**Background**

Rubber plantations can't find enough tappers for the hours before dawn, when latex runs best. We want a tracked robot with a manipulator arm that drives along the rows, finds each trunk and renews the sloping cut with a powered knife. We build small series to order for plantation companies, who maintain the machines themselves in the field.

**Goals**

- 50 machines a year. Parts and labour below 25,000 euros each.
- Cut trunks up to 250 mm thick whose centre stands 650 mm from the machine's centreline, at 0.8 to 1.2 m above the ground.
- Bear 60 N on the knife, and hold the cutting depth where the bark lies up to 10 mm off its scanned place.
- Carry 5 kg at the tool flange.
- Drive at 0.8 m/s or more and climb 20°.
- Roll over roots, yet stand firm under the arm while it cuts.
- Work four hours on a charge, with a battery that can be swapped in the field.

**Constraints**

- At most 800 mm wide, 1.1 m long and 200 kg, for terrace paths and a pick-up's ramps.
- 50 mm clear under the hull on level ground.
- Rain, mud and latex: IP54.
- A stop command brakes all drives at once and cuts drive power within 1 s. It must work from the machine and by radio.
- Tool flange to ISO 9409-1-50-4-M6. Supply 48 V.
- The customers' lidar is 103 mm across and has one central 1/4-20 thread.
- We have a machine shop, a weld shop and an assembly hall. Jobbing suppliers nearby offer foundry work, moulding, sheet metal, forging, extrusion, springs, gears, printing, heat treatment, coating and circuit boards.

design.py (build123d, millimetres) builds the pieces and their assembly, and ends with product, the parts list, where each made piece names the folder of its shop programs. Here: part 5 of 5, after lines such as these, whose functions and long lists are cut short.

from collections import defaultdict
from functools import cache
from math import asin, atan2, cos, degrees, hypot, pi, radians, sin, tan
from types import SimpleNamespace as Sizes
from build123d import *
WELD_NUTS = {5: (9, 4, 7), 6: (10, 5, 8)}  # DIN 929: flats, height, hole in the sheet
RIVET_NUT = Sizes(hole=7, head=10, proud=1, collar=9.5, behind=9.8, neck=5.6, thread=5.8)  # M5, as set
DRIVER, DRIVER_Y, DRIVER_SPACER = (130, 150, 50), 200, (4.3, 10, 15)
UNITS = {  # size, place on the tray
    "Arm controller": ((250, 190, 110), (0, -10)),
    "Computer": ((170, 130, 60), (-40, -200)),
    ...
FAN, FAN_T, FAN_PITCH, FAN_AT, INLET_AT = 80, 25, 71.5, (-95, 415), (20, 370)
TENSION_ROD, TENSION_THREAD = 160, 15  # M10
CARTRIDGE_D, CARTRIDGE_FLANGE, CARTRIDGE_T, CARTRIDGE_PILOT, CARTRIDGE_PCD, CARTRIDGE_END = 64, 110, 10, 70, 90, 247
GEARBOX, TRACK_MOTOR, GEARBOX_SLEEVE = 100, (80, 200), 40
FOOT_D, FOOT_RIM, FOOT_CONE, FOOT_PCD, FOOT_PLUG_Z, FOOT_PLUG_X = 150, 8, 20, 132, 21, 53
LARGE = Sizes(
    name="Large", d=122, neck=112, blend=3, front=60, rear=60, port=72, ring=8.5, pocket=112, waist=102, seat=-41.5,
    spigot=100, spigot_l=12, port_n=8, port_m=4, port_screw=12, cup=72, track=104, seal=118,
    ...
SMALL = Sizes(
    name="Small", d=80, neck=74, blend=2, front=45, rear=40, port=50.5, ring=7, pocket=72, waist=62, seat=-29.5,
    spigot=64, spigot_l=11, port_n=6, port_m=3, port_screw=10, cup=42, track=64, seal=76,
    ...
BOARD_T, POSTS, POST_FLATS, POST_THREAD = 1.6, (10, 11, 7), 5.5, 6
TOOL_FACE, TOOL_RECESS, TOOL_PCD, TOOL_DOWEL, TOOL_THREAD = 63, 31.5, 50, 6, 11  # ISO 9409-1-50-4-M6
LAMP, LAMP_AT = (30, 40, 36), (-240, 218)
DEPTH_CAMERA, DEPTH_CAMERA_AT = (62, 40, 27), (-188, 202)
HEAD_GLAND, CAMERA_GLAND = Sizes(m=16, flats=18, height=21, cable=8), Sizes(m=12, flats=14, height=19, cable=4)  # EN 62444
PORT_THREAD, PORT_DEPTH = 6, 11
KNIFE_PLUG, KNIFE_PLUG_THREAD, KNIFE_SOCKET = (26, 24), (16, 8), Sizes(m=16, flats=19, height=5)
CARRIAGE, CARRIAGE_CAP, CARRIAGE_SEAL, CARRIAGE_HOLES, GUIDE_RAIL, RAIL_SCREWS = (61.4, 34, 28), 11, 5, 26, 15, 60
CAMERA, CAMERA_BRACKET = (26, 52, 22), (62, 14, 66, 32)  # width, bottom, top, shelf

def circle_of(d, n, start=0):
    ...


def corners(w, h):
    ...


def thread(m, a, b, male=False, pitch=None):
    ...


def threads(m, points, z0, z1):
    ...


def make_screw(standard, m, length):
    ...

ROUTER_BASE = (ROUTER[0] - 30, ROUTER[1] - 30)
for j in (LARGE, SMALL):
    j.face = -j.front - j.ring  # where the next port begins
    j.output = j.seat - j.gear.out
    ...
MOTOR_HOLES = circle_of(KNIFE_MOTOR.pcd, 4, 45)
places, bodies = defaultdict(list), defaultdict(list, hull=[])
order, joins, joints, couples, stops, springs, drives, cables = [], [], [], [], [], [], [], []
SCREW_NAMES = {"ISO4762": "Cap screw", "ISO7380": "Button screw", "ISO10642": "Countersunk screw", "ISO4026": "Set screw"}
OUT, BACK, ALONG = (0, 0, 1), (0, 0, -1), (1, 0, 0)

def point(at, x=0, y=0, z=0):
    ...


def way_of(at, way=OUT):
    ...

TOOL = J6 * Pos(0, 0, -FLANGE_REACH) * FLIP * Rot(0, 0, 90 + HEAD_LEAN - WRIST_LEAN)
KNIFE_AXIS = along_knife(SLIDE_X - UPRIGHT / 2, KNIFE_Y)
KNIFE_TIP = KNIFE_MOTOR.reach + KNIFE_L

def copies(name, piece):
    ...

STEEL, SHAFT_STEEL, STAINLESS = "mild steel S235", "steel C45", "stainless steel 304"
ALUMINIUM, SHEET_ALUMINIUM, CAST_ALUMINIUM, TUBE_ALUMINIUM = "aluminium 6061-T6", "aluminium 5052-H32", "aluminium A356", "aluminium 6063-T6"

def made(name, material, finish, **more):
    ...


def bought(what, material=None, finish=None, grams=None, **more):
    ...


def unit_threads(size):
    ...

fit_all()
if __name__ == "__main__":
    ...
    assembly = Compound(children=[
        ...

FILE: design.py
        *copies("Cap screw M4x20", make_screw("ISO4762", 4, 20)),  # Cap screw M4x20
        *copies("Cap screw M5x20", make_screw("ISO4762", 5, 20)),  # Cap screw M5x20
        *copies("Cap screw M5x60", make_screw("ISO4762", 5, 60)),  # Cap screw M5x60
        *copies("Cap screw M6x12", make_screw("ISO4762", 6, 12)),  # Cap screw M6x12
        *copies("Cap screw M6x16", make_screw("ISO4762", 6, 16)),  # Cap screw M6x16
        *copies("Cap screw M6x45", make_screw("ISO4762", 6, 45)),  # Cap screw M6x45
        *copies("Cap screw M6x60", make_screw("ISO4762", 6, 60)),  # Cap screw M6x60
        *copies("Cap screw M8x16", make_screw("ISO4762", 8, 16)),  # Cap screw M8x16
        *copies("Cap screw M8x25", make_screw("ISO4762", 8, 25)),  # Cap screw M8x25
        *copies("Cap screw M10x90", make_screw("ISO4762", 10, 90)),  # Cap screw M10x90
        *copies("Countersunk screw M3x10", make_screw("ISO10642", 3, 10)),  # Countersunk screw M3x10
        *copies("Countersunk screw M4x12", make_screw("ISO10642", 4, 12)),  # Countersunk screw M4x12
        *copies("Countersunk screw M6x12", make_screw("ISO10642", 6, 12)),  # Countersunk screw M6x12
        *copies("Countersunk screw M6x70", make_screw("ISO10642", 6, 70)),  # Countersunk screw M6x70
        *copies("Set screw M4x6", make_screw("ISO4026", 4, 6)),  # Set screw M4x6
        *copies("Set screw M5x6", make_screw("ISO4026", 5, 6)),  # Set screw M5x6
    ])

    pieces = {
        "Hull side": made("Hull side", STEEL, "black paint"),
        "Belly": made("Belly", STEEL, "black paint"),
        "Deck frame": made("Deck frame", STEEL, "black paint"),
        "Glacis plate": made("Glacis plate", STEEL, "#26242a paint"),
        "Nose plate": made("Nose plate", STEEL, "#26242a paint"),
        "Rear hatch": made("Rear hatch", STEEL, "#26242a paint"),
        "Front doubler": made("Front doubler", STEEL, "black paint"),
        "Rear doubler": made("Rear doubler", STEEL, "black paint"),
        "Battery rail": made("Battery rail", STEEL, "black paint"),
        "Battery stop": made("Battery stop", STEEL, "black paint"),
        "Battery strap": made("Battery strap", STEEL, "zinc steel"),
        "Long rail": made("Long rail", STEEL, "black paint"),
        "Cross rail": made("Cross rail", STEEL, "black paint"),
        "Corner post": made("Corner post", STEEL, "black paint"),
        "Sill": made("Sill", STEEL, "black paint"),
        "Arm bearer": made("Arm bearer", STEEL, "black paint"),
        "Front panel": made("Front panel", SHEET_ALUMINIUM, "#17120f paint"),
        "Rear panel": made("Rear panel", SHEET_ALUMINIUM, "#17120f paint"),
        "Side panel": made("Side panel", SHEET_ALUMINIUM, "#17120f paint"),
        "Lid": made("Lid", SHEET_ALUMINIUM, "#17120f paint"),
        "Tray": made("Tray", SHEET_ALUMINIUM, "aluminium"),
        "Lid gasket": made("Lid gasket", "foam", "black rubber"),
        "Side gasket": made("Side gasket", "foam", "black rubber"),
        "End gasket": made("End gasket", "foam", "black rubber"),
        "Glacis plate gasket": made("Glacis plate gasket", "foam", "black rubber"),
        "Nose plate gasket": made("Nose plate gasket", "foam", "black rubber"),
        "Rear hatch gasket": made("Rear hatch gasket", "foam", "black rubber"),
        "Router gasket": made("Router gasket", "foam", "black rubber"),
        "Arm plate": made("Arm plate", ALUMINIUM, "aluminium"),
        "Lidar bridge": made("Lidar bridge", ALUMINIUM, "aluminium"),
        "Outer track plate": made("Outer track plate", ALUMINIUM, "aluminium"),
        "Inner track plate": made("Inner track plate", ALUMINIUM, "aluminium"),
        "Swing arm plate": made("Swing arm plate", ALUMINIUM, "aluminium"),
        "Front arm plate": made("Front arm plate", ALUMINIUM, "aluminium"),
        "Road hub": made("Road hub", ALUMINIUM, "aluminium"),
        "Roller hub": made("Roller hub", ALUMINIUM, "aluminium"),
        "Idler hub": made("Idler hub", ALUMINIUM, "aluminium"),
        "Standoff": made("Standoff", ALUMINIUM, "aluminium"),
        "Roller": made("Roller", ALUMINIUM, "aluminium"),
        "Bearing housing": made("Bearing housing", ALUMINIUM, "aluminium"),
        "Axle": made("Axle", SHAFT_STEEL, "zinc steel"),
        "Seal sleeve": made("Seal sleeve", "stainless steel 303", "stainless steel"),
        "Wear washer": made("Wear washer", "acetal (POM)", "black plastic"),
        "Pivot washer": made("Pivot washer", SHAFT_STEEL, "blackened steel"),
        "Pivot pin": made("Pivot pin", SHAFT_STEEL, "zinc steel"),
        "Arm stay": made("Arm stay", SHAFT_STEEL, "zinc steel"),
        "Frame stay": made("Frame stay", SHAFT_STEEL, "zinc steel"),
        "Tension stay": made("Tension stay", SHAFT_STEEL, "zinc steel"),
        "Tension nut": made("Tension nut", "stainless steel 303", "stainless steel"),
        "Tension spring": made("Tension spring", "spring steel", "steel"),
        "Spring peg": made("Spring peg", SHAFT_STEEL, "zinc steel"),
        "Left spring": made("Left spring", "spring steel", "#9c2a1e paint"),
        "Right spring": made("Right spring", "spring steel", "#9c2a1e paint"),
        "Road wheel": made("Road wheel", ALUMINIUM, "#8c8a84 anodised aluminium"),
        "Idler wheel": made("Idler wheel", ALUMINIUM, "#8c8a84 anodised aluminium"),
        "Sprocket rim": made("Sprocket rim", "acetal (POM)", "black plastic"),
        "Sprocket disc": made("Sprocket disc", STEEL, "black paint"),
        "Sprocket hub": made("Sprocket hub", SHAFT_STEEL, "zinc steel"),
        "Drive shaft": made("Drive shaft", SHAFT_STEEL, "zinc steel"),
        "Large joint housing": made("Large joint housing", CAST_ALUMINIUM, "#f5872b paint"),
        "Large rotor shaft": made("Large rotor shaft", SHAFT_STEEL, "blackened steel"),
        "Large brake star": made("Large brake star", STAINLESS, "stainless steel"),
        "Large clutch washer": made("Large clutch washer", "phosphor bronze", "bronze"),
        "Large lead guard": made("Large lead guard", "PA12", "#3a3e45 plastic"),
        "Large output flange": made("Large output flange", "aluminium 7075-T6", "aluminium"),
        "Large cable tube": made("Large cable tube", STAINLESS, "stainless steel"),
        "Large seal ring": made("Large seal ring", "acetal (POM)", "black plastic"),
        "Large cap": made("Large cap", "PA12", "#3a3e45 plastic"),
        "Large drive board": made("Large drive board", "FR4", "green"),
        "Large logic board": made("Large logic board", "FR4", "green"),
        "Small joint housing": made("Small joint housing", CAST_ALUMINIUM, "#f5872b paint"),
        "Small rotor shaft": made("Small rotor shaft", SHAFT_STEEL, "blackened steel"),
        "Small brake star": made("Small brake star", STAINLESS, "stainless steel"),
        "Small clutch washer": made("Small clutch washer", "phosphor bronze", "bronze"),
        "Small lead guard": made("Small lead guard", "PA12", "#3a3e45 plastic"),
        "Small output flange": made("Small output flange", "aluminium 7075-T6", "aluminium"),
        "Small cable tube": made("Small cable tube", STAINLESS, "stainless steel"),
        "Small seal ring": made("Small seal ring", "acetal (POM)", "black plastic"),
        "Small cap": made("Small cap", "PA12", "#3a3e45 plastic"),
        "Small drive board": made("Small drive board", "FR4", "green"),
        "Small logic board": made("Small logic board", "FR4", "green"),
        "Foot": made("Foot", ALUMINIUM, "#34373c paint"),
        "Tube collar": made("Tube collar", ALUMINIUM, "#34373c paint"),
        "Upper arm tube": made("Upper arm tube", TUBE_ALUMINIUM, "#f5872b paint"),
        "Elbow": made("Elbow", CAST_ALUMINIUM, "#f5872b paint"),
        "Forearm tube": made("Forearm tube", TUBE_ALUMINIUM, "#f5872b paint"),
        "Forearm fitting": made("Forearm fitting", ALUMINIUM, "#34373c paint"),
        "Tool flange": made("Tool flange", ALUMINIUM, "#34373c paint"),
        "Tool adapter": made("Tool adapter", ALUMINIUM, "aluminium"),
        "Clamp plate": made("Clamp plate", ALUMINIUM, "aluminium"),
        "Head post": made("Head post", ALUMINIUM, "aluminium"),
        "Slide stop": made("Slide stop", ALUMINIUM, "aluminium"),
        "Knife bracket": made("Knife bracket", ALUMINIUM, "aluminium"),
        "Inner bar": made("Inner bar", TUBE_ALUMINIUM, "aluminium"),
        "Outer bar": made("Outer bar", TUBE_ALUMINIUM, "aluminium"),
        "Knee strap": made("Knee strap", STEEL, "zinc steel"),
        "Top cheek": made("Top cheek", ALUMINIUM, "aluminium"),
        "Low cheek": made("Low cheek", ALUMINIUM, "aluminium"),
        "Camera bracket": made("Camera bracket", SHEET_ALUMINIUM, "aluminium"),
        "Junction box": made("Junction box", ALUMINIUM, "#2c3036 anodised aluminium"),
        "Junction lid": made("Junction lid", SHEET_ALUMINIUM, "#2c3036 anodised aluminium"),
        "Limiter": made("Limiter", "alloy steel 42CrMo4", "nickel"),
        "Guide rod": made("Guide rod", "stainless steel 303", "stainless steel"),
        "Chuck": made("Chuck", "stainless steel 303", "stainless steel"),
        "Knife": made("Knife", "stainless steel 420", "stainless steel"),
        "Feed spring": made("Feed spring", "spring steel", "steel"),
        "Track": bought("corded rubber track, 150 wide, 39 lugs at a pitch of 53", "rubber", "#4a4846 rubber", 7000),
        "Track gearmotor": bought("right-angle brushless gear motor 48 V 750 W, 30 to 1, with encoder and holding brake", "aluminium", "black paint", 6800, threads=[t for s in (-1, 1) for t in threads(8, circle_of(CARTRIDGE_PCD, 4, 45), s * GEARBOX / 2, s * (GEARBOX / 2 - 16))]),
        "Track gearmotor output": bought("right-angle brushless gear motor 48 V 750 W, 30 to 1, with encoder and holding brake", "alloy steel", "steel", 900),
        "Battery": bought("lithium iron phosphate battery pack 48 V 30 Ah, 15 cells, with protection board and thermistor, rack ears, handle and plug", "plastic case", "#23456e plastic", 15000),
        "Track driver": bought("two-channel brushless motor driver 48 V, 2 x 40 A, RS232, with brake outputs, brake chopper and two-channel safe stop input", "aluminium", "black paint", 1100, threads=unit_threads(DRIVER)),
        "Arm controller": bought("robot arm controller 48 V DC, bus output 15 A with terminated CAN, 56 V brake chopper and resistor, two-channel safe stop input", "aluminium", "grey paint", 3500, threads=unit_threads(UNITS["Arm controller"][0])),
        "Computer": bought("fanless computer 12 V 40 W", "aluminium", "black paint", 1400, threads=unit_threads(UNITS["Computer"][0])),

        "Head controller": bought("Ethernet tool controller for 48 V, 58 V at most: switched motor output 24 V 6 A, lamp and camera outputs 24 V 1 A, two-channel safe stop input", "aluminium", "grey paint", 250, threads=unit_threads(UNITS["Head controller"][0])),
        "Gyroscope": bought("gyroscope and inertial sensor 5 V, USB", "plastic case", "#b02a20 paint", 90, threads=unit_threads(UNITS["Gyroscope"][0])),
        "Converter 24 V": bought("DC converter 48 V to 24 V 150 W", "aluminium", "aluminium", 300, threads=unit_threads(UNITS["Converter 24 V"][0])),
        "Converter 12 V": bought("DC converter 48 V to 12 V 100 W", "aluminium", "aluminium", 300, threads=unit_threads(UNITS["Converter 12 V"][0])),
        "Contactor": bought("DC contactor 48 V 100 A, coil 24 V, with mirror contact", "plastic case", "black plastic", 350, threads=unit_threads(UNITS["Contactor"][0])),
        "Safety relay": bought("two-channel safety relay 24 V, with two inputs, instant outputs, a 0.5 s delayed output and a feedback loop", "plastic case", "yellow plastic", 220, threads=unit_threads(UNITS["Safety relay"][0])),
        "Fuse box": bought("fuse box 58 V with negative bar, fuses 80 A and 15 A, one feed to 2 x 5 A and a second feed to 20 A and 5 A", "plastic case", "black plastic", 150, threads=unit_threads(UNITS["Fuse box"][0])),
        "Router": bought("radio router with remote stop receiver 24 V 8 W", "plastic case", "#26292b plastic", 450, threads=unit_threads(ROUTER_BASE)),
        "Fan": bought("fan 80 x 25, 24 V 2 W", "plastic", "black plastic", 85, threads=threads(4, corners(FAN_PITCH, FAN_PITCH), 0, FAN_T)),
        "Vent hood": bought("rain hood 80 mm with filter mat and flange seal, IP54, holes at 71.5", "ASA", "black plastic", 40),
        "Drain valve": bought("one-way rubber drain grommet for a 12 mm hole, 3 mm panel", "rubber EPDM", "black rubber", 1.5),
        "Driver spacer": bought("aluminium spacer 4.3 x 10 x 15", "aluminium", "aluminium", 2.6),
        "Stop button": bought("emergency stop button 22 mm, two normally closed contacts", "plastic", "red plastic", 35, threads=[thread(22, (0, 0, 0), (0, 0, -16), True)]),
        "Stop button contacts": bought("emergency stop button 22 mm, two normally closed contacts", "plastic", "grey plastic", 40, threads=[thread(22, (0, 0, 0), (0, 0, 15))]),
        "Isolator": bought("battery isolator switch 22 mm, 60 V 80 A", "plastic", "black plastic", 35, threads=[thread(22, (0, 0, 0), (0, 0, -16), True)]),
        "Isolator contacts": bought("battery isolator switch 22 mm, 60 V 80 A", "plastic", "grey plastic", 40, threads=[thread(22, (0, 0, 0), (0, 0, 15))]),
        "Charging socket": bought("charging socket 22 mm, 60 V 15 A, with cap", "plastic", "black plastic", 35, threads=[thread(22, (0, 0, 0), (0, 0, -16), True)]),
        "Charging socket contacts": bought("charging socket 22 mm, 60 V 15 A, with cap", "plastic", "grey plastic", 40, threads=[thread(22, (0, 0, 0), (0, 0, 15))]),
        "Lidar base": bought("lidar, 16 lines, 12 V 8 W", "aluminium", "#c9cdd0 paint", 330, threads=[thread(6.35, (0, 0, 0), (0, 0, 9), pitch=1.27)]),
        "Lidar window": bought("lidar, 16 lines, 12 V 8 W", "polycarbonate", "#3d4420 plastic", 380),
        "Lidar cap": bought("lidar, 16 lines, 12 V 8 W", "aluminium", "#c9cdd0 paint", 120),
        "Tripod screw": bought("button screw 1/4-20 x 1/2", "stainless steel", "stainless steel", 4, threads=[thread(6.35, (0, 0, 0), (0, 0, -12.7), True, 1.27)]),
        "Arm grommet": bought("split rubber grommet for a 30 mm hole, 2 mm panel, gripping cables of 10, 8 and 4", "rubber EPDM", "black rubber", 7),
        "Lidar grommet": bought("split rubber grommet for a 30 mm hole, 2 mm panel, gripping a cable of 6", "rubber EPDM", "black rubber", 7),
        "Router grommet": bought("split rubber grommet for a 30 mm hole, 2 mm panel, gripping two cables of 3.5", "rubber EPDM", "black rubber", 7),
        "Tray grommet": bought("rubber grommet for a 40 mm hole, 40 x 32, 3 mm panel", "rubber", "black rubber", 6),
        "Strap pad": bought("self-adhesive foam strip 30 x 6 with a polyethylene slip face", "foam", "black rubber", 5),
        "Weld nut M5": bought("hexagon weld nut DIN 929 M5", "mild steel S235", "steel", 1.7, threads=[thread(5, (0, 0, -0.6), (0, 0, WELD_NUTS[5][1]))]),
        "Weld nut M6": bought("hexagon weld nut DIN 929 M6", "mild steel S235", "steel", 2.5, threads=[thread(6, (0, 0, -0.6), (0, 0, WELD_NUTS[6][1]))]),
        "Rivet nut M5": bought("blind rivet nut M5, flat head, sheet 0.5-3, steel", "zinc steel", "zinc steel", 1.6, set=True, threads=[thread(5, (0, 0, RIVET_NUT.thread - RIVET_NUT.behind), (0, 0, -RIVET_NUT.behind))]),
        "Bearing 6001 outer ring": bought("sealed ball bearing 6001-2RS, 12 x 28 x 8, C3, 5.1 kN", "bearing steel", "bright steel", 14),
        "Bearing 6001 inner ring": bought("sealed ball bearing 6001-2RS, 12 x 28 x 8, C3, 5.1 kN", "bearing steel", "bright steel", 8),
        "Bearing 6005 outer ring": bought("BEARING 6005"),
        "Bearing 6005 inner ring": bought("BEARING 6005"),
        "Bearing 6810 outer ring": bought("thin section bearing 50 x 65 x 7, radial, C3, 6.1 kN", "bearing steel", "bright steel", 30),
        "Bearing 6810 inner ring": bought("thin section bearing 50 x 65 x 7, radial, C3, 6.1 kN", "bearing steel", "bright steel", 21),
        "Bearing 6806 outer ring": bought("thin section bearing 30 x 42 x 7, radial, C3, 2.9 kN", "bearing steel", "bright steel", 15),
        "Bearing 6806 inner ring": bought("thin section bearing 30 x 42 x 7, radial, C3, 2.9 kN", "bearing steel", "bright steel", 10),
        "Pivot bush": bought("flanged composite bush 16 x 18 x 7, flange 24", "steel with bronze and PTFE", "bronze", 4.5),
        "Tube bush": bought("flanged plastic plain bearing 12 x 14 x 3, flange 20", "plastic", "grey plastic", 0.4),
        "Dowel 6x16": bought("ISO2338 6x16"),
        "Dowel 4x10": bought("ISO2338 4x10"),
        "Dowel 4x6": bought("ISO2338 4x6"),
        "Shaft end washer": bought("heavy washer 8.4 x 30 x 5, 200 HV", "steel", "zinc steel", 26),
        "Tension rod": bought(f"ROD M10x{TENSION_ROD}", finish="zinc steel"),
        "Tension lock screw": bought("brass-tipped set screw M4 x 6", "stainless steel", "stainless steel", 0.4, threads=[thread(4, (0, 0, 0), (0, 0, -6), True)]),
        "Lock nut M4": bought("ISO10511 M4"),
        "Lock nut M5": bought("ISO7040 M5"),
        "Lock nut M6": bought("ISO7040 M6"),
        "Washer M5": bought("ISO7089 M5"),
        "Washer M10": bought("ISO7089 M10"),
        "Sealing washer M4": bought("NYLON M4"),
        "Sealing washer M3": bought("NYLON M3"),
        "Bonded seal M8": bought("bonded seal M8, 8.7 x 14 x 1, stainless with an NBR lip", "stainless steel", "stainless steel", 0.6),
        "Arm plate O-ring": bought("ORING 20x2"),
        "Hub seal": bought("radial lip seal with dust lip, NBR, 16 x 28 x 5", "rubber NBR", "black rubber", 4),
        "Shaft seal": bought("radial lip seal with dust lip, NBR, 30 x 47 x 7", "rubber NBR", "black rubber", 12),
        "Shaft circlip": bought("shaft circlip DIN 471 25 x 1.2, groove 23.9 x 1.3", "spring steel", "blackened steel", 2, flexible=True),
        "Shaft key": bought("parallel key DIN 6885 A 8 x 7 x 32", "steel", "steel", 13),
        "Large reducer housing": bought("strain wave reducer, high-torque hollow unit 25, 100 to 1, 87 N m, 204 peak, bore 29", "alloy steel", "grey steel", 1428),
        "Large reducer output": bought("strain wave reducer, high-torque hollow unit 25, 100 to 1, 87 N m, 204 peak, bore 29", "bearing steel", "bright steel", 420, threads=threads(LARGE.gear.m, LARGE.output_holes, LARGE.gear.out, LARGE.gear.out - 1.5 * LARGE.gear.m)),
        "Large reducer input": bought("strain wave reducer, high-torque hollow unit 25, 100 to 1, 87 N m, 204 peak, bore 29", "alloy steel", "bright steel", 200, threads=threads(3, circle_of(LARGE.gear.in_pcd, 6), LARGE.seat - LARGE.input, LARGE.seat - LARGE.input + 4.5)),
        "Large stator": bought("frameless torque motor 85 x 13, bore 51, 48 V, 1.4 N m, 3.9 peak", "laminated steel and copper", "copper", 332),
        "Large rotor": bought("frameless torque motor 85 x 13, bore 51, 48 V, 1.4 N m, 3.9 peak", "steel ring with neodymium magnets", "nickel", 120),
        "Large rotor encoder ring": bought("magnetic encoder ring, incremental, bore 50", "steel with a magnetised face", "black", 9),
        "Large snap ring": bought("light snap ring for a shaft of 50, 1 thick, groove 49 x 1.1", "spring steel", "blackened steel", 3.1, flexible=True),
        "Large wave spring": bought("wave spring washer 51 x 59.5, 140 N at a height of 1.2", "spring steel", "steel", 2.3, flexible=True),
        "Large lip seal": bought("radial lip seal with dust lip, NBR, thin section, 104 x 118 x 5", "rubber NBR", "black rubber", 22),
        "Large port O-ring": bought("ORING 96x1.5"),
        "Large cap O-ring": bought("O-ring 114 x 2, silicone, 40 Shore", "silicone", "#2b2e33 rubber", 2),
        "Small reducer housing": bought("strain wave reducer, high-torque hollow unit 14, 100 to 1, 10 N m, 36 peak, bore 14", "alloy steel", "grey steel", 483),
        "Small reducer output": bought("strain wave reducer, high-torque hollow unit 14, 100 to 1, 10 N m, 36 peak, bore 14", "bearing steel", "bright steel", 142, threads=threads(SMALL.gear.m, SMALL.output_holes, SMALL.gear.out, SMALL.gear.out - 1.5 * SMALL.gear.m)),
        "Small reducer input": bought("strain wave reducer, high-torque hollow unit 14, 100 to 1, 10 N m, 36 peak, bore 14", "alloy steel", "bright steel", 70, threads=threads(3, circle_of(SMALL.gear.in_pcd, 6), SMALL.seat - SMALL.input, SMALL.seat - SMALL.input + 4.5)),
        "Small stator": bought("frameless torque motor 50 x 14, bore 30, 48 V, 0.42 N m at 4.4 A, 1.2 peak", "laminated steel and copper", "copper", 120),
        "Small rotor": bought("frameless torque motor 50 x 14, bore 30, 48 V, 0.42 N m at 4.4 A, 1.2 peak", "steel ring with neodymium magnets", "nickel", 45),
        "Small rotor encoder ring": bought("magnetic encoder ring, incremental, bore 30", "steel with a magnetised face", "black", 5),
        "Small snap ring": bought("light snap ring for a shaft of 30, 1 thick, groove 29 x 1.1", "spring steel", "blackened steel", 1.9, flexible=True),
        "Small wave spring": bought("wave spring washer 31 x 36.5, 40 N at a height of 1.2", "spring steel", "steel", 0.9, flexible=True),
        "Small lip seal": bought("radial lip seal with dust lip, NBR, thin section, 64 x 76 x 5", "rubber NBR", "black rubber", 12),
        "Small port O-ring": bought("ORING 60x1.5"),
        "Small cap O-ring": bought("O-ring 74 x 2, silicone, 40 Shore", "silicone", "#2b2e33 rubber", 2),
        "Output encoder ring": bought("magnetic encoder ring, absolute 18 bit, on a hub, bore 12", "steel with a magnetised face", "black", 5),
        "Rotor encoder head": bought("encoder read head, incremental, 3.3 V, for a gap of 0.1 to 1", "plastic", "black plastic", 0.2),
        "Output encoder head": bought("encoder read head, absolute, 3.3 V", "plastic", "black plastic", 0.2),
        "Large stacking socket": bought("board-to-board socket, 22 ways in two rows, pitch 2.54, gold, 3 A a pin", "plastic", "black plastic", 1.5),
        "Large stacking header": bought("board-to-board header, 22 ways in two rows, pitch 2.54, gold, 3 A a pin", "plastic", "black plastic", 1.5),
        "Small stacking socket": bought("board-to-board socket, 16 ways in two rows, pitch 2.54, gold, 3 A a pin", "plastic", "black plastic", 1),
        "Small stacking header": bought("board-to-board header, 16 ways in two rows, pitch 2.54, gold, 3 A a pin", "plastic", "black plastic", 1),
        "Brake solenoid": bought("pin brake solenoid, spring-applied, stroke 2.5, pulls in on a pulse of 48 V, holds on 2 W", "steel", "zinc steel", 17),
        "Brake pin": bought("pin brake solenoid, spring-applied, stroke 2.5, pulls in on a pulse of 48 V, holds on 2 W", "hardened steel", "steel", 2.4),
        **{f"Board post {h}": bought(f"male-female hexagon standoff M3 x {h} + 6, 5.5 across flats, brass", "brass", "brass", 1.5, threads=[thread(3, (0, 0, 0), (0, 0, -POST_THREAD), True), thread(3, (0, 0, h), (0, 0, h - POST_THREAD))]) for h in POSTS},
        "Base socket": bought("sealed circular panel socket M16, 2 poles of 60 V 20 A and 2 for CAN", "brass", "black paint", 45, threads=[thread(16, (0, 0, 0), (0, 0, -9), True), thread(18, (0, 0, 26), (0, 0, 38), True, 1)]),
        "Base plug": bought("circular plug with coupling nut M18 x 1, 2 poles of 60 V 20 A and 2 for CAN", "brass", "chrome", 70, threads=[thread(18, (0, 0, 0), (0, 0, 12), pitch=1)]),
        "Upper arm tie": bought("cable tie 4.8 x 370, nylon, 220 N", "nylon", "#f0dcd0 plastic", 3, flexible=True),
        "Forearm tie": bought("cable tie 4.8 x 300, nylon, 220 N", "nylon", "#f0dcd0 plastic", 3, flexible=True),
        "Guide rail": bought("profile rail and carriage 15, standard, rail tapped from below", "bearing steel", "bright steel", 115, threads=threads(5, [(-RAIL_SCREWS / 2, 0), (RAIL_SCREWS / 2, 0)], 0, 9)),
        "Carriage": bought("profile rail and carriage 15, standard, rail tapped from below", "bearing steel", "grey steel", 180, threads=threads(4, corners(CARRIAGE_HOLES, CARRIAGE_HOLES), CARRIAGE[2], CARRIAGE[2] - 5)),
        "Knife motor": bought("brushless planetary gear motor 36 mm, 24 V, 1100 rpm, 0.2 N m, with driver, output on two ball bearings for 200 N side load", "steel", "#dfe2e4 paint", 260, threads=threads(3, MOTOR_HOLES, 0, -7)),
        "Knife motor shaft": bought("brushless planetary gear motor 36 mm, 24 V, 1100 rpm, 0.2 N m, with driver, output on two ball bearings for 200 N side load", "steel", "steel", 12),
        "Lamp": bought("LED lamp 24 V 5 W", "aluminium", "#d9b977 paint", 60, threads=unit_threads(LAMP)),
        "Code camera": bought("code reading camera 5 V 2 W, USB", "aluminium", "#dfe2e4 paint", 60, threads=unit_threads(CAMERA)),
        "Depth camera": bought("depth camera 24 V 4 W, Ethernet, with a fixed lead", "aluminium", "aluminium", 110, threads=unit_threads(DEPTH_CAMERA)),
        "Junction O-ring": bought("ORING 31x1.5"),
        **{name: bought(f"brass cable gland M{g.m} x 1.5 with O-ring and strain relief, IP68, gripping a cable of {g.cable}", "brass", "nickel", grams, threads=[thread(g.m, (0, 0, 0), (0, 0, -PORT_THREAD), True)])
           for name, g, grams in (("Head cable gland", HEAD_GLAND, 20), ("Camera gland", CAMERA_GLAND, 12))},
        "Knife socket": bought("sealed circular panel socket M16, 8 poles of 60 V 7 A, with leads", "brass", "chrome", 18, threads=[
            thread(KNIFE_SOCKET.m, (0, 0, 0), (0, 0, -PORT_THREAD), True), thread(KNIFE_PLUG_THREAD[0], (0, 0, KNIFE_SOCKET.height), (0, 0, KNIFE_SOCKET.height + KNIFE_PLUG_THREAD[1]), True, 0.75)]),
        "Knife plug": bought("circular plug with coupling nut M16 x 0.75, 8 poles of 60 V 7 A", "brass", "chrome", 35, threads=[thread(KNIFE_PLUG_THREAD[0], (0, 0, 0), (0, 0, KNIFE_PLUG_THREAD[1] + 1), pitch=0.75)]),
    }
    # Screws are class 10.9 (12.9 on the reducers), and go in with medium thread locker unless their nut locks
    for standard, kind in SCREW_NAMES.items():
        pieces |= {name: bought(name.replace(kind, standard), finish="zinc steel") for name in places if name.startswith(kind)}

    product = {
        "name": "Tracked rubber-tapping robot",
        "yearly": 50,
        "pieces": pieces,
        "bodies": bodies,
        "joins": joins,
        "joints": joints,
        "stops": stops,
        "couples": couples,
        "springs": springs,
        "drives": drives,
        "tools": [{"on": "Tool flange-1", "at": point(TOOL), "payload_kg": 5}],
        # 48 V: battery, 80 A fuse, isolator, contactor; then the track driver (2 x 40 A) and, behind fuses of 20 A and 5 A, the arm controller and the head controller
        #   The charging socket reaches the battery through a 15 A fuse; returns meet on the fuse box's negative bar
        # 24 V, 6 A: converter behind the isolator and a 5 A fuse; fan, safety relay, contactor coil and router
        # 12 V, 8 A: converter behind the isolator and a 5 A fuse; computer, and on it lidar, gyroscope and code camera
        # Track motors: track driver, one power cable and one for encoder and brake each; RS232 from the computer
        # Arm, 48 V 15 A and CAN: from the controller to the base plug, then from joint to joint through the hollow tubes;
        #   each drive board runs its motor (9 A, 21 peak; wrists 4.4 A, 8 peak) and brake (0.7 A, then pulsed) and reads the rotor encoder,
        #   and each logic board reads the output encoder. Peak torque is for low speeds: the controller keeps the bus under 720 W
        #   CAN has 120 ohm at each end: in the controller, and on the logic board of wrist 3, whose solder jumper alone is bridged
        #   Arm controller and track driver each have a brake chopper behind the contactor, which holds the rail at 56 V
        # Head: the head controller, behind the contactor and a 5 A fuse, has outputs of their own for the knife motor (24 V 6 A, off unless
        #   the computer asks for it), the lamp and the depth camera (24 V 1 A each); these pairs and Ethernet share the head's cable
        #   as far as the junction box, whose gland takes the pull of the loop
        #   Lamp and depth camera scan the old cut with the head raised; the knife then follows the stored line, and the limiter the bark
        # Stop: the button's two channels and the router's radio stop go to the safety relay. Its instant outputs go to the safe stop inputs of
        #   track driver and arm controller, which brake at once, of the head controller, which only switches the knife off, and to the computer; 0.5 s later the contactor,
        #   watched by its mirror contact, drops tracks, arm and knife head, and all brakes close
        "cables": cables,
        "order": order,
        "show": [
            {"move": {"left sprocket": 360, "right sprocket": 360}, "seconds": 1.2, "steady": True},
            {"move": {"base": -15, "shoulder": -74, "elbow": -50, "wrist 1": -116}, "seconds": 1.4},
            {"move": {"shoulder": -88, "wrist 1": -130}, "seconds": 0.6},
            {"move": {"wrist 2": 25, "feed": 12, "knife": 720}, "seconds": 0.8},
            {"move": {"shoulder": -94, "elbow": -48, "wrist 1": -138, "wrist 2": -25, "wrist 3": 25, "knife": 2880}, "seconds": 1.4},
            {"move": {"base": 0, "shoulder": 0, "elbow": 0, "wrist 1": 0, "wrist 2": 0, "wrist 3": 0, "feed": 0}, "seconds": 1.5},
        ],
        "spec": {
            "grams": 150000,
            "volts": 48,
            "mates": [["Tool flange-1", f"PCD {TOOL_PCD}"], ["Foot-1", f"PCD {FOOT_PCD}"]],
            "loads": [{"on": "Knife-1", "newtons": 60, "way": way_of(KNIFE_AXIS, BACK), "at": point(KNIFE_AXIS, z=KNIFE_TIP)}],
        },
    }
